Hello,

We build rotary indexing machines that assemble small parts. For the dial we need a direct drive hollow motor: no gears, endless turning both ways, hoses and wires through the middle. We expect to use 2,000 a year. It is a mid-priced product. Cost matters, but accuracy comes first.

Our usual dial is 400 mm across and weighs 17 kg. It makes a quarter turn in 0.7 s, then stands for 1 s. We need 3 N m continuous, 9 N m peak, and 240 rpm for light dials. Dial and tools together load the motor with up to 800 N along the axis and 40 N m of tilt. Stations must be true within 45 arc seconds and repeat within 10. The dial's seat may run out by 0.05 mm. The position must be known at switch-on, without a homing turn.

The motor must fit 190 x 190 mm in plan and 55 mm in height, weigh under 6.5 kg and leave a 38 mm hole clear. The machine offers four M6 threads on a 140 mm square and two 6 mm pins on a diagonal, 120 by 146 mm apart. The dial has a 150 H7 recess, 6 mm deep, six M5 screws on a 160 mm circle, and a 5 mm pin 80 mm from the axis, midway between two screws.

Our driver stands in a cabinet 4 m away and runs on 200 to 230 V AC. It divides each cycle of an analogue position signal into 4,096 steps and takes that signal through a 12-way plug of 2.5 mm pitch. The leads should leave at one side, be at least 350 mm long and stand a 100 N pull.

It works indoors at up to 40 °C, with a film of oil about. IP20 will do.

Our own motor works will build it. They have no clean room, and nobody there can set air gaps by hand.

Regards

## Design

## What the dial asks for

The dial's inertia is ½ × 17 × 0.2² = 0.34 kg m²; I take 0.35, plus about 0.009 for the rotor. A smooth quarter turn in 0.7 s peaks at 2π × 1.57 / 0.7² = 20 rad/s², or 7.2 N m. With an estimated 0.8 N m of friction, the effective motor torque over the 1.7 s cycle is √((7.2²/2 + 0.8²) × 0.7/1.7) = 3.3 N m. The continuous rating needs 3 + 0.8 = 3.8 N m inside the motor, so the rating governs.

The structure must carry 800 N and 40 N m together.

## Fitting motor, bearing and sensor into 55 mm

The dial's screws stand on a 160 circle, so the turning face must be about 170 across anyway. Its rim can then carry the magnets.

| Choice | Alternative | Why it loses |
|---|---|---|
| Outer rotor, air gap at radius 75 | Inner rotor | Even at 190 across, housing, yoke and slots (5 + 6 + 15) leave a gap radius of 69. Torque goes with its square: 15 percent less |
| One crossed roller bearing, 8 high | Two thin angular contact bearings, 10 high each | 12 more on the shaft makes 62 in all; the limit is 55 |
| Two resolvers | Optical ring | It needs a clean, sealed space. This motor has open running gaps, and the works has no clean room |

From the centre outward come the hollow shaft, the bearing, the base's support tube, the wound stator, the magnets and the drum's skirt. The resolvers sit above the bearing. The whole is 50 high and 170 across.

The corners of the 160 square flange stand outside the drum, so the four M6 bolts go in past it before the dial is fitted.

## Torque, current and heat

The stator has 27 teeth facing 24 magnets, with one coil a tooth. Its stack of forty 0.35 sheets is 14 high. A tooth 8.5 wide at 1.6 T carries 8.5 × 14 × 1.6 = 0.19 mWb. Each phase has 9 coils of 120 turns, so 1.5 × 12 × 1,080 × 0.945 × 0.19 mWb × 1.41 = 4.9 N m per ampere.

- Continuous: 3.8 / 4.9 = 0.8 A. Peak: 9.8 / 4.9 = 2 A.
- At 240 rpm the motor induces about 72 V between lines. At peak torque it needs about 120 V there, well below the supply's 200 V.
- A phase has about 9.3 ohms: 3 × 0.8² × 9.3 = 18 W cold, some 23 W hot. It leaves through the iron support and the flange.

The skirt is 6.5 thick. Half a magnet's flux, 1.1 T × 16.5 × 14 / 2 = 127 µWb, runs through 6.5 × 14 mm² at 1.4 T, so the steel doesn't saturate.

The magnets bond against a shoulder, and a keyed plastic cage spaces them. The cage grows more than steel when warm and damp, so it has 0.3 of room and a bed of elastic silicone.

## Carrying the tilt

The bearing is 70 x 86 x 8 with its rollers on a 77.5 circle. The equivalent load is 2 × 40,000 / 77.5 + 0.44 × 800 = 1,380 N, against a static rating of about 8,400 N.

Tilt and thrust lift a ring by 800 + 4 × 40,000 / 77.5 = 2.9 kN. Both rings slide on to their seats, since a press fit would add to the preload, and are clamped. Six M3 screws at 0.9 N m give 9 kN on the inner ring, and eight give 12 kN on the outer. The inner six stand on a 62 circle, where the lift is 800 + 4 × 40,000 / 62 = 3.4 kN.

The shaft is held to the drum by six M4 screws, 21 kN together. The lift on their 56 circle is 800 + 4 × 40,000 / 56 = 3.7 kN. The motor's torque doesn't pass here; it goes from the magnets through the drum to the dial.

Shaft and drum are screwed together first. Then bearing seat and resolver tube are ground with the drum held by its dial spigot, so play in the shaft's pilot doesn't reach the dial. The two stay a pair.

## Knowing the angle at switch-on

The fine rotor has 132 teeth: 132 × 4,096 = 540,672 counts a turn, or 2.4 arc seconds each. Over 18 poles, 132 teeth shift neighbouring poles by a third of a tooth, which gives three phases. This signal repeats 132 times a turn, so a second rotor, a ring 1.2 off centre, gives one cycle a turn. It must be right within half a tooth, 1.36 degrees.

The fine air gap is only 0.12. Nobody sets it: the bonded cores are ground, sit on pilots with 0.02 of play, and are clocked by two dowels through radial slots. Aluminium spacers, a stainless clamp ring and a steel shield keep the motor's flux away.

A small box on the resolver lead holds six trimmers and a calibration memory.

## Two leads out of one side

An iron wall parts the 200 V lead from the 5 V one. Each jacket has a crimped collar behind a rubber bush. A 100 N pull presses some 34 mm² of rubber with 3 MPa and ends in the casting.

The motor's phase cores drop into the trough over the coils and end in a floating three-way plug; the earth core ends under its own screw. The resolver cores run in a channel to two plugs under the cover. Outside, the motor lead has a latched connector to the 4 m cable, and the resolver lead carries a ferrite and the box with the 12-way connector.

The drum needs an earth of its own, since the bearing's grease can break the contact. Beside the earth core's screw, a 2.4 brush of copper graphite stands in the base's wall and runs on the edge of the drum's skirt. A spring presses it, and its M3 screw goes in to the end of the thread, so nobody sets it.

## Pieces, materials and processes

| Piece | Material | Process and what it asks |
|---|---|---|
| Base | cast iron | Sand cast with draft, turned and milled, phosphated; the threads for earth screw and earth brush are cut after that, since phosphate insulates |
| Drum | C45 | Forged cup, turned, drilled, nickel plated |
| Hollow shaft | C45 | Turned from hollow bar, plated, ground; run-outs for the wheel |
| Outer, inner clamp ring | 42CrMo4, stainless 303 | Turned, drilled |
| Motor and resolver sheets | M270-35A | Progressive dies, phosphated, bonded; resolver cores ground |
| End caps, resolver bobbins | PBT-GF30 V0 | Moulded in two-plate tools |
| Slot liners | PET | Die cut, folded hot |
| Magnet cage | PA6-GF30 | Moulded |
| Resolver seat ring, spacers | aluminium 6061-T6 | Turned, drilled |
| Cover, cable plate, flux shield | DC01 | Laser cut, zinc plated |
| Cable bush | NBR | Compression moulded |
| Box halves | ABS | Moulded, parted at the seam |
| Two boards | FR4 | Etched, parts placed |

At 2,000 a year, dies and moulds suit the small repeated pieces; the flat covers need none. Bearing, magnets, wire, connectors, ferrite, earth brush and screws are bought.

## Assembly and service

1. Thread both leads through the bare base; fit bush, collars, earth lug, clips and the winding's plug.
2. Bond the wound stator on its support. A keyway leads its pins into the plug.
3. Clamp the bearing's outer ring.
4. Lower the rotor on a guide, since the magnets pull sideways, clamp the inner ring through the resolver cavity, and screw in the earth brush.
5. Stack shield, resolvers and spacers, solder the board, and close cover and plate.
6. Trim the phases, close the box and test.

The resolver lead unplugs under the cover. The earth brush comes out through the mounting face. The motor lead can't be changed without taking off the bonded stator.

## Against the brief

| Target | Verdict |
|---|---|
| 190 x 190 x 55 | Met: 170 x 170 x 50, leads apart |
| Under 6.5 kg | Met: about 5.5 kg |
| 38 clear hole | Met: 42 at the narrowest |
| Machine and dial faces | Met: 7 mm holes on a 140 square, 6 H7 holes 120 by 146 apart; six M5 on 160, a 5 H7 hole midway at 80, and a 150 h7 spigot; the spigot is 5 high, the recess 6 deep |
| 3 and 9 N m, 240 rpm, quarter turn in 0.7 s | Met by calculation; heating to be tested |
| 800 N with 40 N m | Static load met: six times in the bearing, 2.6 at the inner clamp's screws. The bearing's life is still to be worked out from its dynamic rating |
| 45 and 10 arc seconds | To be tested; one count is 2.4, but the fine resolver's own error must be worked out first |
| 0.05 run-out | To be tested |
| Position at switch-on | To be tested: estimated coarse error up to 1.2 degrees, limit 1.36 |
| Driver and 12-way plug | Plug met; driver to be tested, since it must feed the resolvers 5 V at 6 kHz, one after the other, and read three phases of each. The buyer must say whether it can |
| Leads 350 long, 100 N | Length met at 400; pull to be tested |
| IP20, 40 °C, oil film | IP20 met, running gaps are 0.5 and must stay under 12.5; heat and oil to be tested |
| No hand-set gaps, no clean room | Met: the pilots leave 0.12 - 0.02 - 0.01 = 0.09 of the finest gap, and the bearing comes sealed |
| Mid-priced | Not costed; needs quotes at 2,000 a year and a target price from the buyer |

Weak spots, all still open:

- The coarse resolver's margin is thin. The part that comes from the stator's play is a fixed offset, which the calibration memory removes if the driver applies it; the buyer has yet to confirm that.
- The PET liners, not the class F wire, limit the winding's temperature, and there is no temperature sensor. The heating test must measure the current that 3 N m take with warm magnets, which may pass 0.8 A, and show that the liners stand it, also with the dial held still. The motor's instructions give that current as the setting of the driver's overload trip.
- The drum's earth hangs on one small brush. Tests must show its resistance, also when it is worn and its track is oily, and that it stands the fault current until the driver or the breaker trips. Its dust conducts and can fall among the coils, so the winding's insulation must be tested again after a long run.
- There is no brake, so without power only friction holds the dial. Cut off at its top speed of 4.5 rad/s, the usual dial coasts ½ × 0.36 × 4.5² / 0.8 = 4.6 rad, and a light one at 240 rpm can coast further. The motor's instructions therefore demand two things of the machine: its stop button makes the driver brake the dial before the torque is cut, and its guard stays locked until the dial stands, even in a power failure. Before release I must ask the buyer whether the machine can do both.
- There is no lip seal against splashes. IP20 asks for none, but if the buyer expects more than a film of oil, the running gaps need seals.

design.py (build123d, millimetres) builds the pieces and their assembly, and ends with product, the parts list, where each made piece names the folder of its shop programs. Its other words: bodies: what moves as one, the first standing still; joins: how the copies of a body hold; joints: a tree, each at 0 in the pose drawn; flexible: thin and springy; cables: drawn only; order: each copy with the way it comes from, and how far; show: about six seconds of the product at work; stands: false if it is held, hung or bolted down; mounted: what a wall, door or bench holds; part_of: the larger machine; in_place: wound, tied or threaded where it sits; carries: the load of its use; yearly: how many are made in a year; spec: the ratings, loads, sizes and flows of such a product; drives: what moves each axis; tools: tool points with their payload. Part 1 of 3:

FILE: design.py
"""Direct drive hollow actuator, 9 N m: one endless axis, outer rotor, crossed roller bearing, two resolvers.

It lies on its output face (z = 0) with the mounting face up; the leads leave toward +y.
"""
from math import atan2, cos, degrees, hypot, radians, sin, tan

from build123d import *


HEIGHT = 50
LEAD_IN = 0.5  # chamfer on seats, bores and spigots
SLIP = 0.04  # a slip fit of turned faces: play on the diameter, taken off the shaft
PILOT_PLAY = 0.02  # the same at a ground pilot
BOND = 0.05  # a glue line
DRAW = 0.4  # gap that a clamp ring has left to draw
PITCH = {2.5: 0.45, 3: 0.5, 4: 0.7, 5: 0.8}  # ISO metric coarse
CLEARANCE = {2.5: 2.9, 3: 3.4, 4: 4.5}  # ISO 273 medium
CAP_HEAD = {2.5: (4.5, 2), 3: (5.5, 2.5), 4: (7, 3)}  # ISO 4762: head diameter, key
BUTTON_HEAD = {3: (5.7, 1.65, 2), 4: (7.6, 2.2, 2.5)}  # ISO 7380: head diameter, its height, key

# Crossed roller bearing 70 x 86 x 8
BEARING_BORE, BEARING_D, BEARING_W = 70, 86, 8
BEARING_Z = 16
INNER_SHOULDER_D, OUTER_SHOULDER_D = 74, 81
ROLLER_PCD, ROLLER_DIAGONAL = 77.5, 5

# Drum; heights from the output face
DRUM_D, DRUM_H, DRUM_BORE = 170, 31.5, 42
SPIGOT_D, SPIGOT_H = 150, 5  # 150 h7 centres the dial
OUTPUT_PCD, OUTPUT_HOLES, OUTPUT_M, OUTPUT_THREAD = 160, 6, 5, 10  # the dial's six M5
OUTPUT_DOWEL_D, OUTPUT_DOWEL_DEPTH, OUTPUT_DOWEL_ANGLE = 5, 7, 90  # 5 H7 for an ISO 2338 pin
DRUM_FLOOR, RIM_BORE, RIM_CORNER = 8, 151, 3
CAGE_SEAT_D, CAGE_SEAT, CAGE_TAPER = 154.8, 2.4, 18  # step that takes the magnet cage; its wall leans in, clear of the dial's holes
CAGE_KEY_D, CAGE_KEY_DEPTH, CAGE_KEY_ANGLE = 4, 4.5, 37.5  # notch that clocks it
WEB_T, WEB_D0, WEB_D1 = 5, 80, 140  # forged hollow in the floor
SKIRT_BORE = 157

# Hollow shaft; heights from the drum's floor
SHAFT_D, SHAFT_BORE, SHAFT_H = 47, 42.5, 41.5
PILOT_D, PILOT_H = 48, 3
SHOULDER_H = BEARING_Z - DRUM_FLOOR
HUB_H = SHOULDER_H + BEARING_W - DRAW
SEAT_D = BEARING_BORE - 0.01  # ground to h5: a press fit would add to the bearing's preload
HUB_PCD, HUB_SCREWS = 56, 6  # one circle for the shaft's and the resolver rotors' screws
HUB_SCREW_SEAT, HUB_COUNTERBORE, HUB_THREAD = 8, 8, 5.1  # M4
HUB_DOWEL_D, HUB_DOWEL_L, HUB_DOWEL_DEPTH = 3, 40, 4.5  # clocks the shaft and both resolver rotors to the drum
HUB_DOWEL_R, HUB_DOWEL_ANGLE = 27.5, 17.5  # in the middle of the inner clamp ring's wall
DOWEL_GRIP = 0.02  # a dowel's hole is so much under size where it is pressed into steel, and over size where it locates
DOWEL_ROOM = 0.2  # play in the rings that a dowel only passes, and at each end of a slot that it clocks

# Base; depths from the mounting face
FLANGE, FLANGE_T, FLANGE_R = 160, 10, 10
BODY_D, BODY_H, BODY_BLEND = 168, 18, 25
BOSS_W, BOSS_Y, BOSS_BLEND = 30, 85, 10
BOLT_SQUARE, BOLT_HOLE = 140, 7  # four M6 bolts of the machine
BOLT_SEAT_D, BOLT_SEAT = 13.5, 8.5  # spot faces for ISO 7089 M6 washers, wherever the bolts stand in their holes
DOWEL_D, DOWELS = 6, [(60, 73), (-60, -73)]  # 6 H7 for ISO 2338 pins
RELIEF_D, RELIEF_DEPTH = 155, 0.5
CAST_DRAFT, POCKET_DRAFT, CAST_FILLET = 1, 2, 3
TROUGH_D0, TROUGH_D1, TROUGH_FLOOR = 108, 159, 8  # room for coil ends and wires
CAVITY_D, CAVITY_DEPTH = 92, 18.5  # resolver cavity; its wall is the stators' pilot
BEARING_DEPTH = HEIGHT - BEARING_Z - BEARING_W
SUPPORT_DEPTH = 35.5  # end of the tube that carries stator and bearing
UNDERCUT, UNDERCUT_W = 0.3, 1.5
WIRE_SCREWS = [(16.5, 73.5), (-29, 68), (45, 58)]  # M4 through: the earth lug, then two wire clips
WIRE_SEAT, WIRE_SEAT_W, WIRE_SEAT_L = 6, 8, 9
EARTH_BRUSH, BRUSH_THREAD, BRUSH_BORE = (13, 81.4), 4.5, 2.5  # M3 hole through the wall, over the edge of the drum's skirt
BRUSH_D, BRUSH_L, BRUSH_SCREW, BRUSH_SINK = 2.4, 8, 4, 0.5  # BRUSH_SINK: its screw stays so far below the mounting face

# Cover, cable plate and cable outlet
SHEET, SHEET_PLAY = 2, 0.3
SHEET_SEAT = RELIEF_DEPTH + SHEET
COVER_D, COVER_HOLE, COVER_SQUARE = 110, 48, 70
COVER_THREAD, COUNTERSINK = 5.5, 6
PLATE_W, PLATE_Y, PLATE_R, LOBE_X, LOBE_Y = 22, 81, 6, 18, 68
PLATE_SCREWS = [(-6, 60), (13, 60)]
LEAD_D, LEAD_X, LEAD_DEPTH, LEAD_HOLE = 7, 5, 6.5, 7.5
LEAD_HOLE_L = 7.5
WELL_W, WELL_Y0, WELL_Y1, WELL_R, WELL_CORNER, WELL_DEPTH = 20, 68.5, PLATE_Y, PLATE_R, 3, 11.5  # it ends with the plate's pocket, so no lip lies over the leads
LEDGE_W, LEDGE_Y, LEDGE_DEPTH = 24, 76, 14  # carries the bush, 4 from the coils
CHANNEL_W, CHANNEL_DEPTH = 8, 5.5  # way of the resolver cores
CHANNEL_MOUTH = [(0, 54), (8, 54)]  # where they spread to their plugs
DROP_Y = 67  # the motor cores go down into the trough here
BUSH_L, BUSH_SQUEEZE, BUSH_BITE, BUSH_MOUTH = WELL_Y1 - LEDGE_Y, 0.5, 0.2, 4.5
COLLAR_FLANGE, COLLAR_D, COLLAR_L, COLLAR_BITE = (9.4, 7.6, 1), 7.5, 4.5, 0.3  # crimped on each jacket behind the bush
JACKET_Y = LEDGE_Y - COLLAR_L - 1  # the jackets end behind their collars
DIVIDER_Y = LEDGE_Y - COLLAR_FLANGE[2] - 0.1  # end of the wall between the leads

# Bearing clamp rings
CLAMP_T = 5
OUTER_CLAMP_D, OUTER_PCD, OUTER_SCREWS, OUTER_ANGLE, OUTER_THREAD = 101, 94, 8, 22.5, 7
OUTER_NOSE = SUPPORT_DEPTH - BEARING_DEPTH - BEARING_W + DRAW
INNER_BOSS_D, INNER_PCD, INNER_ANGLE, INNER_SCREW_SEAT, INNER_COUNTERBORE, INNER_THREAD = 63, 62, 30, 3.5, 6, 7.2
ROTOR_THREAD = 4.5

# Motor: 27 teeth, 24 poles
LAMINATION = 0.35
STACK_SHEETS, STACK_Z = 40, 17.5
STACK_H = STACK_SHEETS * LAMINATION
STACK_DEPTH = HEIGHT - STACK_Z - STACK_H
TEETH, FIRST_TOOTH = 27, 90
STATOR_D, STATOR_BORE = 150, 102
TOOTH_W, TOOTH_ROOT, TOOTH_NECK, SHOE_W = 8.5, 57, 72.3, 14.8
KEY_W, KEY_R = 6, 52  # round-nosed tab in a keyway; KEY_R: radius of its centre
LINER_T, LINER_PLAY, LINER_BEND = 0.25, 0.1, 0.25
LINER_CUFF, LINER_FLAP = 2.7, 2.2  # a liner runs so far past each end of the stack, and out along the shoes: 2.5 of creepage is needed
LINER_L = STACK_H + 2 * LINER_CUFF
INSULATOR_BORE, INSULATOR_D, INSULATOR_T, INSULATOR_EDGE, INSULATOR_DRAFT = 111, 149.6, 3, 0.5, 0.6
INSULATOR_RING_H, GUARD_H = 4.5, 5.7
COIL_BUILD, COIL_INSET = (1.3, 2.3), 0.5  # at the tooth's root and at its neck; room at each end
COIL_R0, COIL_R1 = TOOTH_ROOT + COIL_INSET, TOOTH_NECK - COIL_INSET
COIL_WINDOW = (TOOTH_W + 2 * (LINER_PLAY + LINER_T), STACK_H + 2 * INSULATOR_T)
PIN_W, PIN_D, PIN_GRIP, PIN_TIP = 0.64, 0.9, 0.05, 0.15  # square terminal pins, PIN_D over the corners, which bite into round holes and leave the plastic room
TERMINAL_TOOTH = 5  # its guard carries the winding's three pins
TERMINAL_ANGLE = FIRST_TOOTH + TERMINAL_TOOTH * 360 / TEETH
WINDING_PINS, WINDING_PIN_L, WINDING_PIN_DEPTH = [(73.5, y) for y in (-5, 0, 5)], 8, 3
NEST_R0, NEST_R1, NEST_W, NEST_CORNER, NEST_DEPTH = 68.2, 77.3, 16, 2.5, 5  # pocket in the trough's floor for the motor lead's inner plug
NEST_PLAY, WINDING_PLUG_H, WINDING_PLUG_WIRE, WINDING_PLUG_FUNNEL = 0.3, 6, 1.5, 0.7  # the plug floats, and its funnels find the pins
MAGNETS, MAGNET_ARC, AIR_GAP = 24, 12.5, 0.5
CAGE_RING_H, CAGE_PLAY, FINGER_W, FINGER_H, FINGER_TIP = 2.2, 0.1, 3.1, 10, 0.8
CAGE_ROOM = 0.3  # all round the cage and behind its key: damp and at 80 C, it grows 0.25 a side more than the drum
FINGER_R = SKIRT_BORE / 2 - 0.8  # the fingers' backs carry the gates, whose vestiges stand up to 0.5 proud

# Resolvers: 18 poles; an eccentric rotor gives one cycle a turn, a toothed one 132
# Each bonded core is ground on its pilot and its air gap in one holding, and clocked by a dowel, so nothing is set by hand:
# with the cavity's run-out a stator stands 0.02 off the axis at most, and a rotor 0.01.
RESOLVER_ANGLE = 85  # the fixed parts' x axis points this way, between the two terminal ears
RESOLVER_SHEETS = 6
CORE_H = RESOLVER_SHEETS * LAMINATION
POLES, POLE_W, POLE_ROOT = 18, 3.8, 39.5
RESOLVER_D, ROTOR_BORE = CAVITY_D - PILOT_PLAY, SHAFT_D
RESOLVER_PCD, RESOLVER_SCREWS, RESOLVER_SCREW_ANGLE, RESOLVER_THREAD = 86, 6, 30, 5
RESOLVER_DOWEL_D, RESOLVER_DOWEL_L, RESOLVER_DOWEL_DEPTH, RESOLVER_DOWEL_ANGLE = 2, 16, 4, 190  # m6 in an H7 hole: grey iron bears no tighter fit
FINE_D, FINE_GAP, FINE_TEETH, NOTCH_W, NOTCH_DEPTH = 64, 0.12, 132, 0.9, 0.7  # a pole's permeance swings by 25 percent either way
FINE_BORE = FINE_D + 2 * FINE_GAP
COARSE_D, COARSE_THROW, COARSE_BORE = 63.2, 1.2, 66.6
SHIELD_D, SHIELD_BORE, SHIELD_T = 91.5, 66, 1
SEAT_RING_H, SPACER_H, SPACER_D, SPACER_BORE, ROTOR_SPACER_D = 2.3, 4.5, 91.8, 80.6, 62
SPACER_EDGE, SPACER_GAP = 0.3, 37  # the ears pass through this gap in the two outer rings
BOBBIN_L, BOBBIN_W, BOBBIN_WALL, BOBBIN_BUILD, BOBBIN_PLAY = 6, 8, 0.85, 1, 0.1
BOBBIN_RING_BORE, BOBBIN_RING_D, BOBBIN_FLANGE_H, BOBBIN_SKIRT = 77.6, 80.2, 1.95, 1
BOBBIN_R = POLE_ROOT - BOBBIN_PLAY - BOBBIN_L / 2
BOBBIN_GATE_R = SPACER_BORE / 2 - 0.6  # two flats on the ring keep the gates' vestiges off the spacers
EAR_R0, EAR_R1, EAR_W, EAR_CORNER, EAR_NECK = 46.3, 50.8, 11, 1.5, 4.4
EAR_PINS, RESOLVER_PIN_L, PIN_PROUD = [(48.7, y) for y in (-4, -2, 0, 2, 4)], 12, 0.7
FINE_EAR, COARSE_EAR = -360 / POLES, 360 / POLES
FINE_WAYS, COARSE_WAYS = ["COM", "A", "B", "C"], ["COM", "A", "B", "C", "GND"]  # pin by pin
BAY_R, BAY_W, BAY_CORNER, BAY_DEPTH = 51.6, 14, 3.5, 16.5  # room for an ear in the cavity's wall
SHELF_R, SHELF_W, SHELF_ARC = 49.5, 10, 52  # the resolver board lies on this shelf, level with the channel
RESOLVER_BOARD_BORE, RESOLVER_BOARD_D, RESOLVER_BOARD_ARC, RESOLVER_BOARD_T, RESOLVER_BOARD_HOLE, SCREW_RELIEF = 85, 108, 54, 1, 1.1, 6
FINE_HEADER, COARSE_HEADER = (49.5, -4.4), (49.5, 4.6)
MINI_PITCH, MINI_L, MINI_H, MINI_WALL, MINI_MARGIN = 1.2, 4.5, 1.55, 0.4, 1.8  # Molex Pico-EZmate
SHIELD_Z = HEIGHT - CAVITY_DEPTH
FINE_Z = SHIELD_Z + SHIELD_T + SEAT_RING_H
COARSE_Z = FINE_Z + CORE_H + SPACER_H
INNER_CLAMP_H = FINE_Z - BEARING_Z - BEARING_W

# Box on the resolver lead; x runs from its connector end to the lead, the seam lies at z = 0
BOX_L, BOX_W, BOX_H = 101, 40.5, 21
BOX_STRAIGHT, BOX_TAIL_W, BOX_BLEND, BOX_CORNER, BOX_EDGE = 76, 22, 20, 1.5, 1
BOX_WALL, BOX_DRAFT, BOX_FLOOR_FILLET = 2.2, 1, 0.6
SHROUD = (9, 21, 14)  # the connector's part outside the box; with it the box is 110 long
SHROUD_CATCH = 0.8  # for the latch of the driver cable's plug
NECK, COLLAR = (BOX_WALL + 0.4, 18, 11), (3.5, 22, 14)
CONTACT_PITCH, CONTACT_PAIRS = 2.5, 6
BOX_SCREWS = [(x, y) for x in (19, 66) for y in (-11, 11)]
POST_D, POST_PILOT, POST_HOLE = 5, 1.75, 7.5
CUP_D, CUP_BORE, CUP_FLOOR, CUP_HOLE = 7.2, 4.8, 1.5, 2.5
TONGUE_X, TONGUE_L, TONGUE_W, TONGUE_H = 38, 64, 1, 1.2
GRIP_X, GRIP_T, GRIP_W, GRIP_BITE = 95.5, 1.4, 11, 0.4  # rib that bites the jacket, braced on the end wall
BOARD_X0, BOARD_X1, BOARD_W, BOARD_T, BOARD_HOLE = 6.6, 83, 30, 1.6, 2.7
HEADER_X, HEADER, HEADER_MOUTH = 77.5, (7.6, 22, 5.5), (5.5, 19.8, 4.4)  # JST PH, 9 ways

# Fittings on the leads
FERRITE_D, FERRITE_L, FERRITE_NECK, FERRITE_NECK_L = 19.5, 35, 12, 4
FERRITE_WINDOW = (3, 1.5, 4)
SLEEVE_D, SLEEVE_L, TAIL_SLEEVE_D, TAIL_SLEEVE_L = 9.5, 42, 8.2, 15
TAG_T, TAG_WRAP = 0.3, 16
PLUG_L, PLUG_W, PLUG_H, PLUG_PITCH, PLUG_ENTRY = 27, 26.5, 7, 6.35, 12
SOCKET_L, SOCKET_WALL = 28, 1.2
CATCH_X, CATCH_H, CATCH_RAMP, CATCH_PLAY, LATCH_W = 5, 0.7, 2.5, 0.1, 4  # lugs on the socket; the barbs reach 0.6 behind them
FERRULE_L, FERRULE_D = 22, 3.6
BOOT_L, BOOT_NECK, BOOT_WALL = 20, 16, 0.8
CUFF_L, CUFF_GROOVE, CUFF_LIP = 8, 3, 0.8  # a boot laps its housing so far, and its lip lies in a groove there
CORE_D, SIGNAL_D, LINK_D, FINE_LINK_D = 1.6, 0.6, 0.8, 0.3  # motor core, resolver core, links between coils
LUG_T, LUG_L, LUG_EYE = 0.8, 9.5, 2.3  # LUG_EYE: height of the wire over the seat
WASHER_D, WASHER_BORE, WASHER_T = 7.6, 4.1, 0.9  # DIN 127 M4
CLIP_T, CLIP_REACH, CLIP_BORE = 1.3, 7.2, 4
CLIP_EYE = CLIP_BORE / 2 + CLIP_T


def polar(r, angle, *z):
    return (r * cos(radians(angle)), r * sin(radians(angle)), *z)


def bolt_circle(pcd, count, start=0):
    return [polar(pcd / 2, start + k * 360 / count) for k in range(count)]


def square(side):
    return [(x * side / 2, y * side / 2) for x, y in ((1, 1), (-1, 1), (-1, -1), (1, -1))]


def turned(points, angle):
    """Points (x, y) or (x, y, corner radius), turned about the origin."""
    c, s = polar(1, angle)
    return [(x * c - y * s, x * s + y * c, *rest) for x, y, *rest in points]


def both_flanks(side, count):
    """One side of a slot, given beside the tooth on +x, and then its mirror image beside the next tooth."""
    return side, turned([(x, -y, *rest) for x, y, *rest in reversed(side)], 360 / count)


def drilled_depth(m, thread):
    """Depth to which the tap drill's full diameter goes for a blind thread."""
    return round(thread + 1.6 * PITCH[m], 1)


def outline(points, plane=Plane.XY):
    """A polygon; a third number at a point rounds that corner."""
    clockwise = sum(a[0] * b[1] - a[1] * b[0] for a, b in zip(points, points[1:] + points[:1])) < 0
    with BuildSketch(plane) as sketch:
        Polygon(*[p[:2] for p in (points[::-1] if clockwise else points)], align=None)
        for p in points:
            if len(p) == 3:
                fillet(sketch.vertices().sort_by_distance((*p[:2], 0))[0], p[2])
    return sketch.sketch


def drafted_down(sketch, depth, draft_angle):
    """The sketch drawn toward -z, narrowing as it goes."""
    with BuildPart(mode=Mode.PRIVATE) as wall:
        extrude(sketch, depth, taper=draft_angle)
        mirror(about=Plane(sketch.face()), mode=Mode.REPLACE)
    return wall.part


def ring_section(bore, d, height, edge):
    a, b = bore / 2, d / 2
    return [(a + edge, 0), (b - edge, 0), (b, edge), (b, height - edge), (b - edge, height), (a + edge, height), (a, height - edge), (a, edge)]


def blind_hole(d, depth, drill, drill_depth):
    """A tapped or reamed hole down from z = 0, with the rest of its drilled hole and the drill's point."""
    with BuildPart(mode=Mode.PRIVATE) as hole:
        revolve(outline([(0, 0), (d / 2, 0), (d / 2, -depth), (drill / 2, -depth), (drill / 2, -drill_depth),
                         (0, -drill_depth - drill / 2 * tan(radians(20)))], Plane.XZ), Axis.Z)
    return hole.part


def tapped(m, thread):
    return blind_hole(m, thread, m - PITCH[m], drilled_depth(m, thread))


def reamed(d, depth):
    return blind_hole(d, depth, d - 0.2, depth + 0.8)


def facing_down(points, z):
    return [Location((x, y, z), (180, 0, 0)) for x, y in points]


def facing_up(points, z):
    return [Location((x, y, z)) for x, y in points]


def bearing_of(point):
    return degrees(atan2(point[1], point[0]))


HUB_DOWEL = polar(HUB_DOWEL_R, HUB_DOWEL_ANGLE)
RESOLVER_DOWEL = polar(RESOLVER_PCD / 2, RESOLVER_DOWEL_ANGLE)
RESOLVER_HOLES = bolt_circle(RESOLVER_PCD, RESOLVER_SCREWS, RESOLVER_SCREW_ANGLE)


# ---------------------------------------------------------------- fixed structure

def base_outline(with_flange, z=0):
    """The round body with its cable boss, with or without the square flange."""
    with BuildSketch(Plane.XY.offset(z)) as sketch:
        Circle(BODY_D / 2)
        with Locations((0, BOSS_Y)):
            Trapezoid(BOSS_W + 2 * BOSS_BLEND, BOSS_BLEND, 45, align=(Align.CENTER, Align.MAX))
        on_body = lambda: [v for v in sketch.vertices() if abs(hypot(v.X, v.Y) - BODY_D / 2) < 0.01]
        fillet([v for v in on_body() if v.Y > FLANGE / 2], BOSS_BLEND)
        if with_flange:
            RectangleRounded(FLANGE, FLANGE, FLANGE_R)
            fillet([v for v in on_body() if abs(max(abs(v.X), abs(v.Y)) - FLANGE / 2) < 0.01], BODY_BLEND)
    return sketch.sketch


def trough_section(depth):
    """The cast trough, open at this depth."""
    lean = lambda z: (BODY_H - z) * tan(radians(POCKET_DRAFT))
    return [(TROUGH_D0 / 2 + lean(depth), -depth), (TROUGH_D1 / 2 - lean(depth), -depth),
            (TROUGH_D1 / 2 - lean(TROUGH_FLOOR), -TROUGH_FLOOR, CAST_FILLET), (TROUGH_D0 / 2 + lean(TROUGH_FLOOR), -TROUGH_FLOOR, CAST_FILLET)]


def ledge_outline():
    x, y = LEDGE_W / 2, PLATE_Y
    return outline([(-x, LEDGE_Y, CAST_FILLET), (x, LEDGE_Y, CAST_FILLET), (x, y), (-x, y)], Plane.XY.offset(-WIRE_SEAT))


def flange_fillets():
    """Rounds the corners where the back of the flange meets the body."""
    r, z = BODY_D / 2 - FLANGE_T * tan(radians(CAST_DRAFT)), -FLANGE_T
    with BuildPart(mode=Mode.PRIVATE) as fillets:
        with BuildSketch(Plane.XZ):
            with Locations((r, z)):
                Rectangle(1.6 * CAST_FILLET, 1.6 * CAST_FILLET)
            with Locations((r + CAST_FILLET - 0.2, z - CAST_FILLET + 0.1)):
                Circle(CAST_FILLET, mode=Mode.SUBTRACT)
        revolve(axis=Axis.Z)
        Box(FLANGE - 1, FLANGE - 1, 2 * BODY_H, mode=Mode.INTERSECT)
    return fillets.part


def support_outside():
    r = STATOR_BORE / 2 - BOND
    return [(r - LEAD_IN, -SUPPORT_DEPTH), (r, LEAD_IN - SUPPORT_DEPTH), (r, -STACK_DEPTH - UNDERCUT_W - 1),
            (r - UNDERCUT, -STACK_DEPTH - UNDERCUT_W), (r - UNDERCUT, -STACK_DEPTH)]


def bearing_housing():
    r, shoulder = BEARING_D / 2, OUTER_SHOULDER_D / 2  # H7
    return [(r + LEAD_IN, -SUPPORT_DEPTH), (r, LEAD_IN - SUPPORT_DEPTH), (r, -BEARING_DEPTH), (shoulder, -BEARING_DEPTH), (shoulder, -CAVITY_DEPTH)]


def base_recesses():
    cover, r = COVER_D / 2 + SHEET_PLAY, CAVITY_D / 2
    return [(RELIEF_D / 2 + RELIEF_DEPTH, 0), (RELIEF_D / 2, -RELIEF_DEPTH), (cover, -RELIEF_DEPTH), (cover, -SHEET_SEAT),
            (r + LEAD_IN, -SHEET_SEAT), (r, -SHEET_SEAT - LEAD_IN), (r, -CAVITY_DEPTH)]


def plate_corners(play=0):
    """The cable plate's pocket, or with play the plate; it starts inside the cover's circle."""
    x, lobe, r = PLATE_W / 2 - play, LOBE_X - play, PLATE_R - play
    return [(lobe, CAVITY_D / 2), (lobe, LOBE_Y - play, r), (x, LOBE_Y - play), (x, PLATE_Y - play, r), (-x, PLATE_Y - play, r), (-x, CAVITY_D / 2)]


def well_corners(play=0):
    """A wall is left between the leads: it parts 200 V from 5 V, and its end keeps the collars from being pushed in."""
    x, wall = WELL_W / 2 - play, LEAD_X - CHANNEL_W / 2
    side = [(wall, DIVIDER_Y), (wall, WELL_Y0, WELL_CORNER), (x, WELL_Y0, WELL_CORNER), (x, WELL_Y1 - play, WELL_R - play)]
    return side + [(-across, *rest) for across, *rest in reversed(side)]


def bay_corners(ear):
    """Starts in the cavity."""
    x, y = CAVITY_D / 2 - BAY_CORNER, BAY_W / 2
    return turned([(x, -y), (BAY_R, -y, BAY_CORNER), (BAY_R, y, BAY_CORNER), (x, y)], RESOLVER_ANGLE + ear)


def nest_corners(play=0):
    a, b, y, r = NEST_R0 + play, NEST_R1 - play, NEST_W / 2 - play, NEST_CORNER - play
    return [(b, -y, r), (b, y, r), (a, y, r), (a, -y, r)]


def make_base():
    """Flange, round body and stator support in one casting; the mounting face is z = 0."""
    cover_hole, resolver_hole, clamp_hole = tapped(3, COVER_THREAD), tapped(2.5, RESOLVER_THREAD), tapped(3, OUTER_THREAD)
    dowel_hole = reamed(RESOLVER_DOWEL_D, RESOLVER_DOWEL_DEPTH)
    with BuildPart() as base:
        add(drafted_down(base_outline(True), FLANGE_T, CAST_DRAFT))
        add(drafted_down(base_outline(False), BODY_H, CAST_DRAFT))
        add(flange_fillets())
        revolve(outline([(0, -SUPPORT_DEPTH), *support_outside(), (TROUGH_D0 / 2 + 1, -STACK_DEPTH), (TROUGH_D0 / 2 + 1, -BODY_H), (0, -BODY_H)], Plane.XZ), Axis.Z)
        revolve(outline(trough_section(STACK_DEPTH + 1), Plane.XZ), Axis.Z, mode=Mode.SUBTRACT)
        add(drafted_down(ledge_outline(), LEDGE_DEPTH - WIRE_SEAT, POCKET_DRAFT))
        revolve(outline([(0, 0), *base_recesses(), *reversed(bearing_housing()), (0, -SUPPORT_DEPTH)], Plane.XZ), Axis.Z, mode=Mode.SUBTRACT)
        # cable outlet
        extrude(outline(plate_corners()), -SHEET_SEAT, mode=Mode.SUBTRACT)
        extrude(outline(well_corners()), -WELL_DEPTH, mode=Mode.SUBTRACT)
        with BuildSketch():
            SlotCenterPoint((-LEAD_X, WELL_Y0), (-LEAD_X, DROP_Y), CHANNEL_W)
        extrude(amount=-WELL_DEPTH, mode=Mode.SUBTRACT)
        # the resolver cores' channel, the board's shelf and the ears' bays
        with BuildSketch():
            with Locations((LEAD_X, 0)):
                Rectangle(CHANNEL_W, LEDGE_Y, align=(Align.CENTER, Align.MIN))
            SlotArc(Edge.make_line(*CHANNEL_MOUTH), CHANNEL_W)
            SlotArc(Edge.make_three_point_arc(*[polar(SHELF_R, RESOLVER_ANGLE + k * SHELF_ARC / 2) for k in (-1, 0, 1)]), SHELF_W)
        extrude(amount=-CHANNEL_DEPTH, mode=Mode.SUBTRACT)
        for ear in (FINE_EAR, COARSE_EAR):
            extrude(outline(bay_corners(ear)), -BAY_DEPTH, mode=Mode.SUBTRACT)
        with BuildSketch(Plane.XZ.offset(-BOSS_Y)):
            with Locations((-LEAD_X, -LEAD_DEPTH), (LEAD_X, -LEAD_DEPTH)):
                Circle(LEAD_HOLE / 2)
        extrude(amount=LEAD_HOLE_L, mode=Mode.SUBTRACT)
        # mounting holes
        with Locations(square(BOLT_SQUARE)):
            Hole(BOLT_HOLE / 2)
        with BuildSketch(Plane.XY.offset(-BOLT_SEAT)):
            with Locations(square(BOLT_SQUARE)):
                Circle(BOLT_SEAT_D / 2)
        extrude(amount=-FLANGE_T, mode=Mode.SUBTRACT)
        with Locations(DOWELS):
            Hole(DOWEL_D / 2)
        # seats of the earth lug and the wire clips
        with BuildSketch(Plane.XY.offset(-WIRE_SEAT)):
            with Locations([Location(p, bearing_of(p)) * Pos(-WIRE_SEAT_L / 2, 0) for p in WIRE_SCREWS]):
                SlotCenterToCenter(WIRE_SEAT_L, WIRE_SEAT_W)
        extrude(amount=-BODY_H, mode=Mode.SUBTRACT)
        # nest of the winding's plug
        extrude(outline(turned(nest_corners(), TERMINAL_ANGLE), Plane.XY.offset(-NEST_DEPTH)), -BODY_H, mode=Mode.SUBTRACT)
        # keyway of the stator
        with BuildSketch(Plane.XY.offset(-BODY_H)):
            with Locations(Rot(0, 0, FIRST_TOOTH) * Pos(-KEY_R - KEY_W / 2, 0)):
                SlotCenterToCenter(KEY_W, KEY_W)
        extrude(amount=-SUPPORT_DEPTH, mode=Mode.SUBTRACT)
        # threads
        with Locations(WIRE_SCREWS):
            Hole(4 / 2, TROUGH_FLOOR)
        with Locations(PLATE_SCREWS):
            Hole(3 / 2, TROUGH_FLOOR)
        with Locations(EARTH_BRUSH):
            Hole(3 / 2, BRUSH_THREAD)
            Hole(BRUSH_BORE / 2)
        with Locations(facing_up(square(COVER_SQUARE), -SHEET_SEAT)):
            add(cover_hole, mode=Mode.SUBTRACT)
        with Locations(facing_up(turned(RESOLVER_HOLES, RESOLVER_ANGLE), -CAVITY_DEPTH)):
            add(resolver_hole, mode=Mode.SUBTRACT)
        with Locations(facing_up(turned([RESOLVER_DOWEL], RESOLVER_ANGLE), -CAVITY_DEPTH)):
            add(dowel_hole, mode=Mode.SUBTRACT)
        with Locations(facing_down(bolt_circle(OUTER_PCD, OUTER_SCREWS, OUTER_ANGLE), -SUPPORT_DEPTH)):
            add(clamp_hole, mode=Mode.SUBTRACT)
    return base.part


def make_bottom_cover():
    with BuildPart() as cover:
        with BuildSketch():
            Circle(COVER_D / 2)
            Circle(COVER_HOLE / 2, mode=Mode.SUBTRACT)
        extrude(amount=SHEET)
        with Locations(facing_up(square(COVER_SQUARE), SHEET)):
            CounterSinkHole(CLEARANCE[3] / 2, COUNTERSINK / 2, counter_sink_angle=90)
    return cover.part


def make_cable_plate():
    """Closes the cable well; its origin is the centre of the arc that meets the cover."""
    with BuildPart() as plate:
        extrude(outline(plate_corners(SHEET_PLAY)), SHEET)
        Hole(COVER_D / 2 + SHEET_PLAY)
        with Locations(facing_up(PLATE_SCREWS, SHEET)):
            CounterSinkHole(CLEARANCE[3] / 2, COUNTERSINK / 2, counter_sink_angle=90)
    return plate.part


def make_cable_bush():
    """A rubber cradle that keeps both leads off the iron and cushions their collars. The well's walls squeeze it 12 percent
    on the jackets; the plate only keeps it down, with some 10 N. Drawn at its free size"""
    lead, height = WELL_DEPTH - LEAD_DEPTH, WELL_DEPTH - SHEET_SEAT + BUSH_SQUEEZE
    with BuildPart() as bush:
        extrude(outline([(x, y - LEDGE_Y, *r) for x, y, *r in well_corners(BOND)]), height)
        split(bisect_by=Plane.XZ, keep=Keep.BOTTOM)
        with BuildSketch(Plane.XZ):
            with Locations((-LEAD_X, lead), (LEAD_X, lead)):
                Circle(LEAD_D / 2 - BUSH_BITE)
                Rectangle(BUSH_MOUTH, height, align=(Align.CENTER, Align.MIN))
        extrude(amount=-BUSH_L, mode=Mode.SUBTRACT)
    return bush.part


def make_lead_collar():
    """A flanged sleeve, crimped into the jacket. Its flange is wider than the lead's hole, so a pull goes through the bush into the
    casting (3 MPa at 100 N), and it lies flat under the plate, so the lead can't twist"""
    with BuildPart() as collar:
        Box(*COLLAR_FLANGE, align=(Align.CENTER, Align.CENTER, Align.MIN))
        Cylinder(COLLAR_D / 2, COLLAR_L, align=(Align.CENTER, Align.CENTER, Align.MIN))
        Hole(LEAD_D / 2 - COLLAR_BITE)
    return collar.part


def outer_clamp_outside():
    r, nose, top = OUTER_CLAMP_D / 2, (BEARING_D - 2 * SLIP) / 2, CLAMP_T + OUTER_NOSE
    return [(nose - LEAD_IN, top), (nose, top - LEAD_IN), (nose, CLAMP_T), (r, CLAMP_T), (r, 0)]


def make_outer_clamp_ring():
    """Its nose enters the housing and presses the bearing's outer ring"""
    with BuildPart() as ring:
        revolve(outline([*outer_clamp_outside(), (OUTER_SHOULDER_D / 2, 0), (OUTER_SHOULDER_D / 2, CLAMP_T + OUTER_NOSE)], Plane.XZ), Axis.Z)
        chamfer(ring.edges().group_by(Axis.Z)[0].filter_by(GeomType.CIRCLE), LEAD_IN)
        with Locations(bolt_circle(OUTER_PCD, OUTER_SCREWS, OUTER_ANGLE)):
            Hole(CLEARANCE[3] / 2)
    return ring.part


# ---------------------------------------------------------------- turning structure

def drum_outside():
    """From the output face to the skirt's edge."""
    s, r, c = SPIGOT_D / 2 - 0.01, DRUM_D / 2, LEAD_IN  # middle of h7
    return [(s - c, 0), (s, c), (s, SPIGOT_H), (r - c, SPIGOT_H), (r, SPIGOT_H + c), (r, DRUM_H - c), (r - c, DRUM_H)]


def drum_inside():
    """From the skirt's edge to the output face."""
    skirt, rim, pilot, bore, c = SKIRT_BORE / 2, RIM_BORE / 2, PILOT_D / 2, DRUM_BORE / 2, LEAD_IN
    step, cage, lean = DRUM_FLOOR - PILOT_H - DRAW, CAGE_SEAT_D / 2, CAGE_SEAT * tan(radians(CAGE_TAPER))
    return [(skirt + c, DRUM_H), (skirt, DRUM_H - c), (skirt, STACK_Z), (cage, STACK_Z), (cage - lean, STACK_Z - CAGE_SEAT), (rim, STACK_Z - CAGE_SEAT),
            (rim, DRUM_FLOOR + RIM_CORNER), (rim - RIM_CORNER, DRUM_FLOOR),
            (pilot + c, DRUM_FLOOR), (pilot, DRUM_FLOOR - c), (pilot, step), (bore, step), (bore, c), (bore + c, 0)]


def web_section(top):
    """The forged hollow, with flanks at 45 degrees up to this height."""
    a, b, deep, over = WEB_D0 / 2, WEB_D1 / 2, DRUM_FLOOR - WEB_T, top - DRUM_FLOOR
    return [(b + over, top), (b - deep, WEB_T, 4), (a + deep, WEB_T, 4), (a - over, top)]


def make_drum():
    """The output: an upturned cup that is also the magnets' back iron."""
    dial_hole, dial_dowel = tapped(OUTPUT_M, OUTPUT_THREAD), reamed(OUTPUT_DOWEL_D, OUTPUT_DOWEL_DEPTH)
    hub_hole, hub_dowel = tapped(4, HUB_THREAD), reamed(HUB_DOWEL_D - DOWEL_GRIP, HUB_DOWEL_DEPTH)
    with BuildPart() as drum:
        revolve(outline(drum_outside() + drum_inside(), Plane.XZ), Axis.Z)
        revolve(outline(web_section(DRUM_FLOOR + 1), Plane.XZ), Axis.Z, mode=Mode.SUBTRACT)
        with Locations(facing_down(bolt_circle(OUTPUT_PCD, OUTPUT_HOLES), SPIGOT_H)):
            add(dial_hole, mode=Mode.SUBTRACT)
        with Locations(facing_down([polar(OUTPUT_PCD / 2, OUTPUT_DOWEL_ANGLE)], SPIGOT_H)):
            add(dial_dowel, mode=Mode.SUBTRACT)
        with Locations(facing_up(bolt_circle(HUB_PCD, HUB_SCREWS), DRUM_FLOOR)):
            add(hub_hole, mode=Mode.SUBTRACT)
        with Locations((*HUB_DOWEL, DRUM_FLOOR)):
            add(hub_dowel, mode=Mode.SUBTRACT)
        with Locations(polar(RIM_BORE / 2, CAGE_KEY_ANGLE, STACK_Z)):
            Hole(CAGE_KEY_D / 2, CAGE_KEY_DEPTH)
    return drum.part


def shaft_outside(stock=0):
    """From the free end to the pilot; the tube, which centres the resolver rotors, and the bearing seat each end in a run-out for the grinding wheel."""
    tube, seat, flange, pilot, c = (SHAFT_D - PILOT_PLAY) / 2 + stock, SEAT_D / 2 + stock, INNER_SHOULDER_D / 2, (PILOT_D - SLIP) / 2, LEAD_IN
    run_out = lambda r, d, z: [(r, z + UNDERCUT_W), (d / 2 - UNDERCUT, z + UNDERCUT_W / 2), (d / 2 - UNDERCUT, z)]
    return [(tube - c, SHAFT_H), (tube, SHAFT_H - c), *run_out(tube, SHAFT_D, HUB_H), (seat - c, HUB_H), (seat, HUB_H - c),
            *run_out(seat, BEARING_BORE, SHOULDER_H), (flange, SHOULDER_H), (flange, c), (flange - c, 0), (pilot, 0), (pilot, c - PILOT_H), (pilot - c, -PILOT_H)]


def shaft_inside():
    r, c = SHAFT_BORE / 2, LEAD_IN
    return [(r + c, -PILOT_H), (r, c - PILOT_H), (r, SHAFT_H - c), (r + c, SHAFT_H)]


def make_hollow_shaft():
    with BuildPart() as shaft:
        revolve(outline(shaft_outside() + shaft_inside(), Plane.XZ), Axis.Z)
        with Locations(facing_up(bolt_circle(HUB_PCD, HUB_SCREWS), HUB_H)):
            CounterBoreHole(CLEARANCE[4] / 2, HUB_COUNTERBORE / 2, HUB_H - HUB_SCREW_SEAT)
        with Locations(HUB_DOWEL):
            Hole((HUB_DOWEL_D + DOWEL_GRIP) / 2)
        clamp_hole = tapped(3, INNER_THREAD)
        with Locations(facing_up(bolt_circle(INNER_PCD, HUB_SCREWS, INNER_ANGLE), HUB_H)):
            add(clamp_hole, mode=Mode.SUBTRACT)
    return shaft.part


def inner_clamp_outside():
    boss, r = INNER_BOSS_D / 2, INNER_SHOULDER_D / 2
    return [(boss, INNER_CLAMP_H), (boss, CLAMP_T), (r - LEAD_IN, CLAMP_T), (r, CLAMP_T - LEAD_IN), (r, LEAD_IN), (r - LEAD_IN, 0)]


def inner_clamp_inside():
    r, c = (SHAFT_D + SLIP) / 2, LEAD_IN
    return [(r + c, 0), (r, c), (r, INNER_CLAMP_H - c), (r + c, INNER_CLAMP_H)]


def make_inner_clamp_ring():
    """Presses the bearing's inner ring, and is the non-magnetic seat of the resolver rotors"""
    rotor_hole = tapped(2.5, ROTOR_THREAD)
    with BuildPart() as ring:
        revolve(outline(inner_clamp_outside() + inner_clamp_inside(), Plane.XZ), Axis.Z)
        with Locations(facing_up(bolt_circle(INNER_PCD, HUB_SCREWS, INNER_ANGLE), INNER_CLAMP_H)):
            CounterBoreHole(CLEARANCE[3] / 2, INNER_COUNTERBORE / 2, INNER_CLAMP_H - INNER_SCREW_SEAT)
        with Locations(facing_up(bolt_circle(HUB_PCD, HUB_SCREWS), INNER_CLAMP_H)):
            add(rotor_hole, mode=Mode.SUBTRACT)
        with Locations(HUB_DOWEL):
            Hole((HUB_DOWEL_D + DOWEL_ROOM) / 2)
    return ring.part


def raceway(play):
    """The band that the crossed rollers sweep, where the two rings meet."""
    r, mid, half = ROLLER_PCD / 2 + play, BEARING_W / 2, ROLLER_DIAGONAL / 2
    return [(r, 0), (r, mid - half), (r + half, mid), (r, mid + half), (r, BEARING_W)]


def make_bearing_inner_ring():
    r, c = BEARING_BORE / 2, LEAD_IN
    with BuildPart() as ring:
        revolve(outline([*raceway(0), (r + c, BEARING_W), (r, BEARING_W - c), (r, c), (r + c, 0)], Plane.XZ), Axis.Z)
    return ring.part


def make_bearing_outer_ring():
    r, c = BEARING_D / 2, LEAD_IN
    with BuildPart() as ring:
        revolve(outline([*raceway(SLIP), (r - c, BEARING_W), (r, BEARING_W - c), (r, c), (r - c, 0)], Plane.XZ), Axis.Z)
    return ring.part


# ---------------------------------------------------------------- motor

def stator_slot():
    """One slot, open to the outside."""
    mouth = STATOR_D / 2 + 1
    near, far = both_flanks([(TOOTH_ROOT, TOOTH_W / 2), (TOOTH_NECK, TOOTH_W / 2), (TOOTH_NECK, SHOE_W / 2), (mouth, SHOE_W / 2)], TEETH)
    return [*near[::-1], *far[::-1]]


def stator_bore():
    with BuildSketch() as bore:
        Circle(STATOR_BORE / 2)
        with Locations((-KEY_R, 0)):
            Circle(KEY_W / 2 - 2 * BOND, mode=Mode.SUBTRACT)
    return bore.sketch


def make_stator_lamination():
    slot, bore = outline(stator_slot()), stator_bore()
    with BuildPart() as sheet:
        with BuildSketch():
            Circle(STATOR_D / 2)
            add(bore, mode=Mode.SUBTRACT)
            with PolarLocations(0, TEETH):
                add(slot, mode=Mode.SUBTRACT)
        extrude(amount=LAMINATION)
    return sheet.part


def liner_run(inset, radii=(None, None, None)):
    """A line at this distance from the iron of a slot: in along a shoe, under it, down the tooth, across the yoke, and out again."""
    lean = radians(180 / TEETH)
    shoe, neck, flank, root = SHOE_W / 2 + inset, TOOTH_NECK - inset, TOOTH_W / 2 + inset, TOOTH_ROOT + inset * (1 - sin(lean)) / cos(lean)
    bends = [(x, y, r) if r else (x, y) for (x, y), r in zip([(neck, shoe), (neck, flank), (root, flank)], radii)]
    near, far = both_flanks([(TOOTH_NECK + LINER_FLAP, shoe), *bends], TEETH)
    return near + far


def make_slot_liner():
    """One folded sheet that lines a slot from end to end, without a joint."""
    tight, wide = LINER_BEND, LINER_BEND + LINER_T
    with BuildPart() as liner:
        extrude(outline(liner_run(LINER_PLAY, (tight, wide, wide)) + liner_run(LINER_PLAY + LINER_T, (wide, tight, tight))[::-1]), LINER_L)
    return liner.part


def make_slot_insulator():
    """Covers an end of the stack (z = 0); the liners' cuffs lap its flanks and locate it. One guard has holes for the winding's pins."""
    half = TOOTH_W / 2
    with BuildPart() as tooth:
        extrude(outline([(-half, 0), (half, 0), (half, INSULATOR_T, INSULATOR_EDGE), (-half, INSULATOR_T, INSULATOR_EDGE)], Plane.YZ.offset(TOOTH_ROOT - COIL_INSET)),
                TOOTH_NECK - TOOTH_ROOT + 2 * COIL_INSET)
        with BuildSketch():
            with Locations((TOOTH_NECK, 0)):
                Rectangle(SHOE_W, SHOE_W, align=(Align.MIN, Align.CENTER))
            Circle(INSULATOR_D / 2, mode=Mode.INTERSECT)
        extrude(amount=GUARD_H, taper=INSULATOR_DRAFT)
    with BuildPart() as insulator:
        extrude(outline([p for k in range(TEETH) for p in turned([(TOOTH_ROOT, -half), (TOOTH_ROOT, half)], k * 360 / TEETH)]), INSULATOR_RING_H, taper=INSULATOR_DRAFT)
        Cone(INSULATOR_BORE / 2, INSULATOR_BORE / 2 + LINER_PLAY, INSULATOR_RING_H, align=(Align.CENTER, Align.CENTER, Align.MIN), mode=Mode.SUBTRACT)
        with PolarLocations(0, TEETH):
            add(tooth.part)
        with Locations(facing_up(WINDING_PINS, GUARD_H)):
            Hole((PIN_D - PIN_GRIP) / 2, WINDING_PIN_DEPTH)
    return insulator.part


def make_motor_coil():
    """120 turns round one tooth, along x from the tooth's root; 1.6 or more stays free between neighbours."""
    (w, h), length = COIL_WINDOW, COIL_R1 - COIL_R0
    with BuildPart() as coil:
        for x, build in zip((0, length), COIL_BUILD):
            with BuildSketch(Plane.YZ.offset(x)):
                RectangleRounded(w + 2 * build, h + 2 * build, LINER_BEND + build)
        loft()
        with BuildSketch(Plane.YZ):
            RectangleRounded(w, h, LINER_BEND)
        extrude(amount=length, mode=Mode.SUBTRACT)
    return coil.part


def make_winding_plug():
    """Three sockets that take the winding's pins from below (z = 0); the lead's cores enter from the axis' side."""
    with BuildPart() as plug:
        extrude(outline(nest_corners(NEST_PLAY)), WINDING_PLUG_H)
        with Locations(facing_down(WINDING_PINS, 0)):
            CounterSinkHole(PIN_D / 2, PIN_D / 2 + WINDING_PLUG_FUNNEL, WINDING_PLUG_H - 1, 90)
        with BuildSketch(Plane.YZ.offset(NEST_R0)):
            with Locations([(y, WINDING_PLUG_WIRE) for _, y in WINDING_PINS]):
                Circle(CORE_D / 2)
        extrude(amount=2 * CORE_D, mode=Mode.SUBTRACT)
    return plug.part


def make_magnet_cage():
    """A ring in the drum's step, below the magnets' shoulder (z = 0); its fingers keep each magnet within 0.1 of its place.
    Its bore is the rim's, so one plug centres it while its bed of silicone cures."""
    bore, seat = RIM_BORE / 2, CAGE_SEAT_D / 2 - CAGE_ROOM
    with BuildPart() as finger:
        with BuildSketch():
            with Locations((FINGER_R, 0)):
                Rectangle(FINGER_R - bore - CAGE_PLAY, FINGER_W, align=(Align.MAX, Align.CENTER))
        extrude(amount=FINGER_H, taper=INSULATOR_DRAFT)
        chamfer(finger.edges().group_by(Axis.Z)[-1].filter_by(Axis.X), FINGER_TIP)
    with BuildPart() as cage:
        revolve(outline([(bore, 0), (seat, 0), (seat - CAGE_RING_H * tan(radians(CAGE_TAPER)), -CAGE_RING_H), (bore, -CAGE_RING_H)], Plane.XZ), Axis.Z)
        with BuildSketch():  # key
            with Locations((bore + CAGE_PLAY - CAGE_ROOM, 0)):
                Circle(CAGE_KEY_D / 2 - CAGE_PLAY)
            Circle(seat - CAGE_PLAY, mode=Mode.INTERSECT)
            Circle(bore + CAGE_PLAY, mode=Mode.SUBTRACT)
        extrude(amount=CAGE_SEAT - CAGE_KEY_DEPTH - CAGE_RING_H)
        with PolarLocations(0, MAGNETS):
            add(finger.part)
    return cage.part


def make_magnet():
    a, b = STATOR_D / 2 + AIR_GAP, SKIRT_BORE / 2 - BOND
    with BuildPart() as magnet:
        revolve(outline(ring_section(2 * a, 2 * b, STACK_H, 0.4), Plane.XZ.rotated((0, 0, -MAGNET_ARC / 2))), Axis.Z, MAGNET_ARC)
    return magnet.part


def make_earth_lug():
    barrel = CORE_D / 2 + LUG_T
    with BuildPart() as lug:
        with BuildSketch():
            Circle(3.6)
            Rectangle(LUG_L, barrel, align=(Align.MIN, Align.CENTER))
            Circle(4.3 / 2, mode=Mode.SUBTRACT)
        extrude(amount=LUG_T)
        with BuildSketch(Plane.YZ.offset(LUG_L)):
            with Locations((0, LUG_EYE)):
                Circle(barrel)
                Circle(CORE_D / 2, mode=Mode.SUBTRACT)
        extrude(amount=-4.5)
    return lug.part


def make_earth_brush():
    """Brush, spring and slotted screw as one piece, drawn pressed back by the drum; the screw's outer end is z = 0."""
    r, tip = BRUSH_D / 2, HEIGHT - DRUM_H - BRUSH_SINK - SLIP
    with BuildPart() as brush:
        revolve(outline([(0, 0), (3 / 2, 0), (3 / 2, -BRUSH_SCREW), (r - 0.3, -BRUSH_SCREW), (r - 0.3, BRUSH_L - tip), (r, BRUSH_L - tip), (r, -tip), (0, -tip)], Plane.XZ), Axis.Z)
        Box(4, 0.6, 2, mode=Mode.SUBTRACT)
    return brush.part


def make_wire_clip():
    with BuildPart() as clip:
        with BuildSketch(Plane.XZ):
            with Locations((CLIP_REACH, 0)):
                Rectangle(CLIP_REACH + WIRE_SEAT_W / 2, 2 * CLIP_T, align=(Align.MAX, Align.MIN))
            with Locations((CLIP_REACH, CLIP_EYE)):
                Circle(CLIP_EYE)
                Circle(CLIP_BORE / 2, mode=Mode.SUBTRACT)
        extrude(amount=WIRE_SEAT_W, both=True)
        with BuildSketch():
            SlotCenterPoint((CLIP_REACH, 0), (0, 0), WIRE_SEAT_W - 1)
        extrude(amount=3 * CLIP_EYE, mode=Mode.INTERSECT)
        Hole(4.3 / 2)
    return clip.part


# ---------------------------------------------------------------- resolvers

def resolver_slot():
    """One slot, open to the bore."""
    near, far = both_flanks([(POLE_ROOT, POLE_W / 2), (FINE_BORE / 2 - 1, POLE_W / 2)], POLES)
    return [*near, *far, (POLE_ROOT, POLE_ROOT * tan(radians(180 / POLES)))]


def fine_bore(stock=0):
    """Two notches give each pole of the fine resolver three teeth at the rotor's pitch."""
    with BuildSketch() as bore:
        Circle(FINE_BORE / 2 - stock)
        for side in (-1, 1):
            with PolarLocations(FINE_BORE / 2, POLES, side * 180 / FINE_TEETH):
                Rectangle(2 * NOTCH_DEPTH, NOTCH_W)
    return bore.sketch


def dowel_slot(d, point):
    """Width and end centres of a radial slot: it clocks a core and leaves the centring to its pilot."""
    return d + DOWEL_GRIP, *[polar(hypot(*point) + side * DOWEL_ROOM, bearing_of(point)) for side in (-1, 1)]


def yoke_holes():
    """A hole behind every slot keeps the three phases alike; six take screws, and the eighteenth is the dowel's slot."""
    return bolt_circle(RESOLVER_PCD, POLES, RESOLVER_DOWEL_ANGLE)[1:]


def resolver_stator_sheet(toothed):
    slot, bore, (width, _, end) = outline(resolver_slot()), fine_bore(), dowel_slot(RESOLVER_DOWEL_D, RESOLVER_DOWEL)
    with BuildPart() as sheet:
        with BuildSketch():
            Circle(RESOLVER_D / 2)
            if toothed:
                add(bore, mode=Mode.SUBTRACT)
            else:
                Circle(COARSE_BORE / 2, mode=Mode.SUBTRACT)
            with PolarLocations(0, POLES):
                add(slot, mode=Mode.SUBTRACT)
            with Locations(yoke_holes()):
                Circle(CLEARANCE[2.5] / 2, mode=Mode.SUBTRACT)
            SlotCenterPoint(RESOLVER_DOWEL, end, width, mode=Mode.SUBTRACT)
        extrude(amount=LAMINATION)
    return sheet.part


def make_fine_stator_lamination():
    return resolver_stator_sheet(True)


def make_coarse_stator_lamination():
    return resolver_stator_sheet(False)


def fine_teeth(stock=0):
    with BuildSketch() as disc:
        Circle(FINE_D / 2 + stock)
        with PolarLocations(FINE_D / 2, FINE_TEETH, 180 / FINE_TEETH):
            Rectangle(2 * NOTCH_DEPTH, NOTCH_W, mode=Mode.SUBTRACT)
    return disc.sketch

def resolver_rotor_sheet(disc):
    """The dowel's slot lets it go on one way only."""
    width, _, end = dowel_slot(HUB_DOWEL_D, HUB_DOWEL)
    with BuildPart() as sheet:
        with BuildSketch():
            add(disc)
            Circle(ROTOR_BORE / 2, mode=Mode.SUBTRACT)
            with PolarLocations(HUB_PCD / 2, HUB_SCREWS):
                Circle(CLEARANCE[2.5] / 2, mode=Mode.SUBTRACT)
            SlotCenterPoint(HUB_DOWEL, end, width, mode=Mode.SUBTRACT)
        extrude(amount=LAMINATION)
    return sheet.part


def make_fine_rotor_lamination():
    return resolver_rotor_sheet(fine_teeth())


def make_coarse_rotor_lamination():
    with BuildSketch() as disc:
        with Locations(polar(COARSE_THROW, HUB_DOWEL_ANGLE)):
            Circle(COARSE_D / 2)
    return resolver_rotor_sheet(disc.sketch)


# Bore, outside, height, holes by diameter, gap
STATOR_RING_HOLES = {CLEARANCE[2.5]: RESOLVER_HOLES, RESOLVER_DOWEL_D + 2 * DOWEL_ROOM: [RESOLVER_DOWEL]}
SEAT_RING = (SPACER_BORE, SPACER_D, SEAT_RING_H, STATOR_RING_HOLES, SPACER_GAP)
STATOR_SPACER = (SPACER_BORE, SPACER_D, SPACER_H, STATOR_RING_HOLES, SPACER_GAP)
ROTOR_SPACER = (ROTOR_BORE + 2 * BOND, ROTOR_SPACER_D, SPACER_H, {CLEARANCE[2.5]: bolt_circle(HUB_PCD, HUB_SCREWS), HUB_DOWEL_D + DOWEL_ROOM: [HUB_DOWEL]}, 0)


def spacer(bore, d, height, holes, gap):
    with BuildPart() as ring:
        revolve(outline(ring_section(bore, d, height, SPACER_EDGE), Plane.XZ), Axis.Z)
        for size, points in holes.items():
            with Locations(points):
                Hole(size / 2)
        if gap:
            Box(d, gap, height, align=(Align.MIN, Align.CENTER, Align.MIN), mode=Mode.SUBTRACT)
    return ring.part


def make_resolver_seat_ring():
    return spacer(*SEAT_RING)


def make_resolver_stator_spacer():
    return spacer(*STATOR_SPACER)


def make_resolver_rotor_spacer():
    return spacer(*ROTOR_SPACER)


def make_flux_shield():
    with BuildPart() as shield:
        with BuildSketch():
            Circle(SHIELD_D / 2)
            Circle(SHIELD_BORE / 2, mode=Mode.SUBTRACT)
            for size, points in STATOR_RING_HOLES.items():
                with Locations(points):
                    Circle(size / 2, mode=Mode.SUBTRACT)
        extrude(amount=SHIELD_T)
    return shield.part


def bobbin_barrel(build=0):
    """Round a pole, whose top face is z = 0."""
    with BuildSketch(Plane.YZ) as barrel:
        with Locations((0, -CORE_H / 2)):
            RectangleRounded(POLE_W + 2 * (BOBBIN_PLAY + BOBBIN_WALL + build), CORE_H + 2 * (BOBBIN_WALL + build), BOBBIN_WALL + build)
    return barrel.sketch


def make_resolver_bobbin():
    """Half of the former for all 18 coils; two close over a core, whose face is z = 0, and the coils are wound on them in place.
    The ear reaches over the yoke and carries the terminal pins."""
    end, under = BOBBIN_L / 2, (Align.CENTER, Align.CENTER, Align.MAX)
    with BuildPart() as pole:
        extrude(bobbin_barrel(), end, both=True)
        with Locations([(side * (end - BOBBIN_WALL / 2), 0, BOBBIN_FLANGE_H) for side in (-1, 1)]):
            Box(BOBBIN_WALL, BOBBIN_W, BOBBIN_FLANGE_H + BOBBIN_SKIRT, align=under)
        split(bisect_by=Plane.XY.offset(-BOBBIN_SKIRT))
        Box(BOBBIN_L, POLE_W + 2 * BOBBIN_PLAY, CORE_H, align=under, mode=Mode.SUBTRACT)
    with BuildPart() as bobbin:
        with BuildSketch():
            Circle(BOBBIN_RING_D / 2)
            Circle(BOBBIN_RING_BORE / 2, mode=Mode.SUBTRACT)
            Rectangle(SPACER_D, 2 * BOBBIN_GATE_R, mode=Mode.INTERSECT)
        extrude(amount=BOBBIN_FLANGE_H)
        with PolarLocations(BOBBIN_R, POLES):
            add(pole.part)
        with Locations((POLE_ROOT, 0)):
            Box(EAR_R0 - POLE_ROOT, EAR_NECK, BOBBIN_WALL, align=(Align.MIN, Align.CENTER, Align.MIN))
        y = EAR_W / 2
        extrude(outline([(EAR_R0, -y), (EAR_R1, -y, EAR_CORNER), (EAR_R1, y, EAR_CORNER), (EAR_R0, y)], Plane.XY.offset(-BOBBIN_SKIRT)), BOBBIN_SKIRT + BOBBIN_WALL)
        with Locations(EAR_PINS):
            Hole((PIN_D - PIN_GRIP) / 2)
    return bobbin.part


def make_resolver_coil():
    with BuildPart() as coil:
        extrude(bobbin_barrel(BOBBIN_BUILD), BOBBIN_L / 2 - BOBBIN_WALL, both=True)
        extrude(bobbin_barrel(), BOBBIN_L, both=True, mode=Mode.SUBTRACT)
    return coil.part


FINE_PINS, COARSE_PINS = turned(EAR_PINS[:len(FINE_WAYS)], FINE_EAR), turned(EAR_PINS, COARSE_EAR)


def resolver_board_outline():
    """A ring's sector, cut back round the two nearest screws."""
    with BuildSketch() as plan:
        Circle(RESOLVER_BOARD_D / 2)
        Circle(RESOLVER_BOARD_BORE / 2, mode=Mode.SUBTRACT)
        Polygon((0, 0), *[polar(RESOLVER_BOARD_D, side * RESOLVER_BOARD_ARC / 2) for side in (-1, 1)], align=None, mode=Mode.INTERSECT)
        with Locations(RESOLVER_HOLES):
            Circle(SCREW_RELIEF / 2, mode=Mode.SUBTRACT)
    return plan.sketch


def make_resolver_board():
    """Joins the pins of both resolvers to the two headers of the lead."""
    plan = resolver_board_outline()
    with BuildPart() as board:
        extrude(plan, RESOLVER_BOARD_T)
        with Locations(FINE_PINS + COARSE_PINS):
            Hole(RESOLVER_BOARD_HOLE / 2)
    return board.part


def mini_plug(ways):
    """Is pressed down into its header, and its cores leave toward +x; the two sizes can't be mixed up."""
    with BuildPart() as plug:
        with Locations((MINI_L / 2, 0, MINI_WALL)):
            Box(MINI_L - MINI_WALL, ways * MINI_PITCH + MINI_MARGIN - 2 * MINI_WALL, MINI_H - MINI_WALL, align=(Align.MAX, Align.CENTER, Align.MIN))
    return plug.part


def mini_header(ways):
    plug = mini_plug(ways)
    with BuildPart() as header:
        Box(MINI_L, ways * MINI_PITCH + MINI_MARGIN, MINI_H, align=(Align.CENTER, Align.CENTER, Align.MIN))
        add(plug, mode=Mode.SUBTRACT)
    return header.part


def make_fine_header():
    return mini_header(len(FINE_WAYS))


def make_coarse_header():
    return mini_header(len(COARSE_WAYS))


def make_fine_plug():
    return mini_plug(len(FINE_WAYS))


def make_coarse_plug():
    return mini_plug(len(COARSE_WAYS))
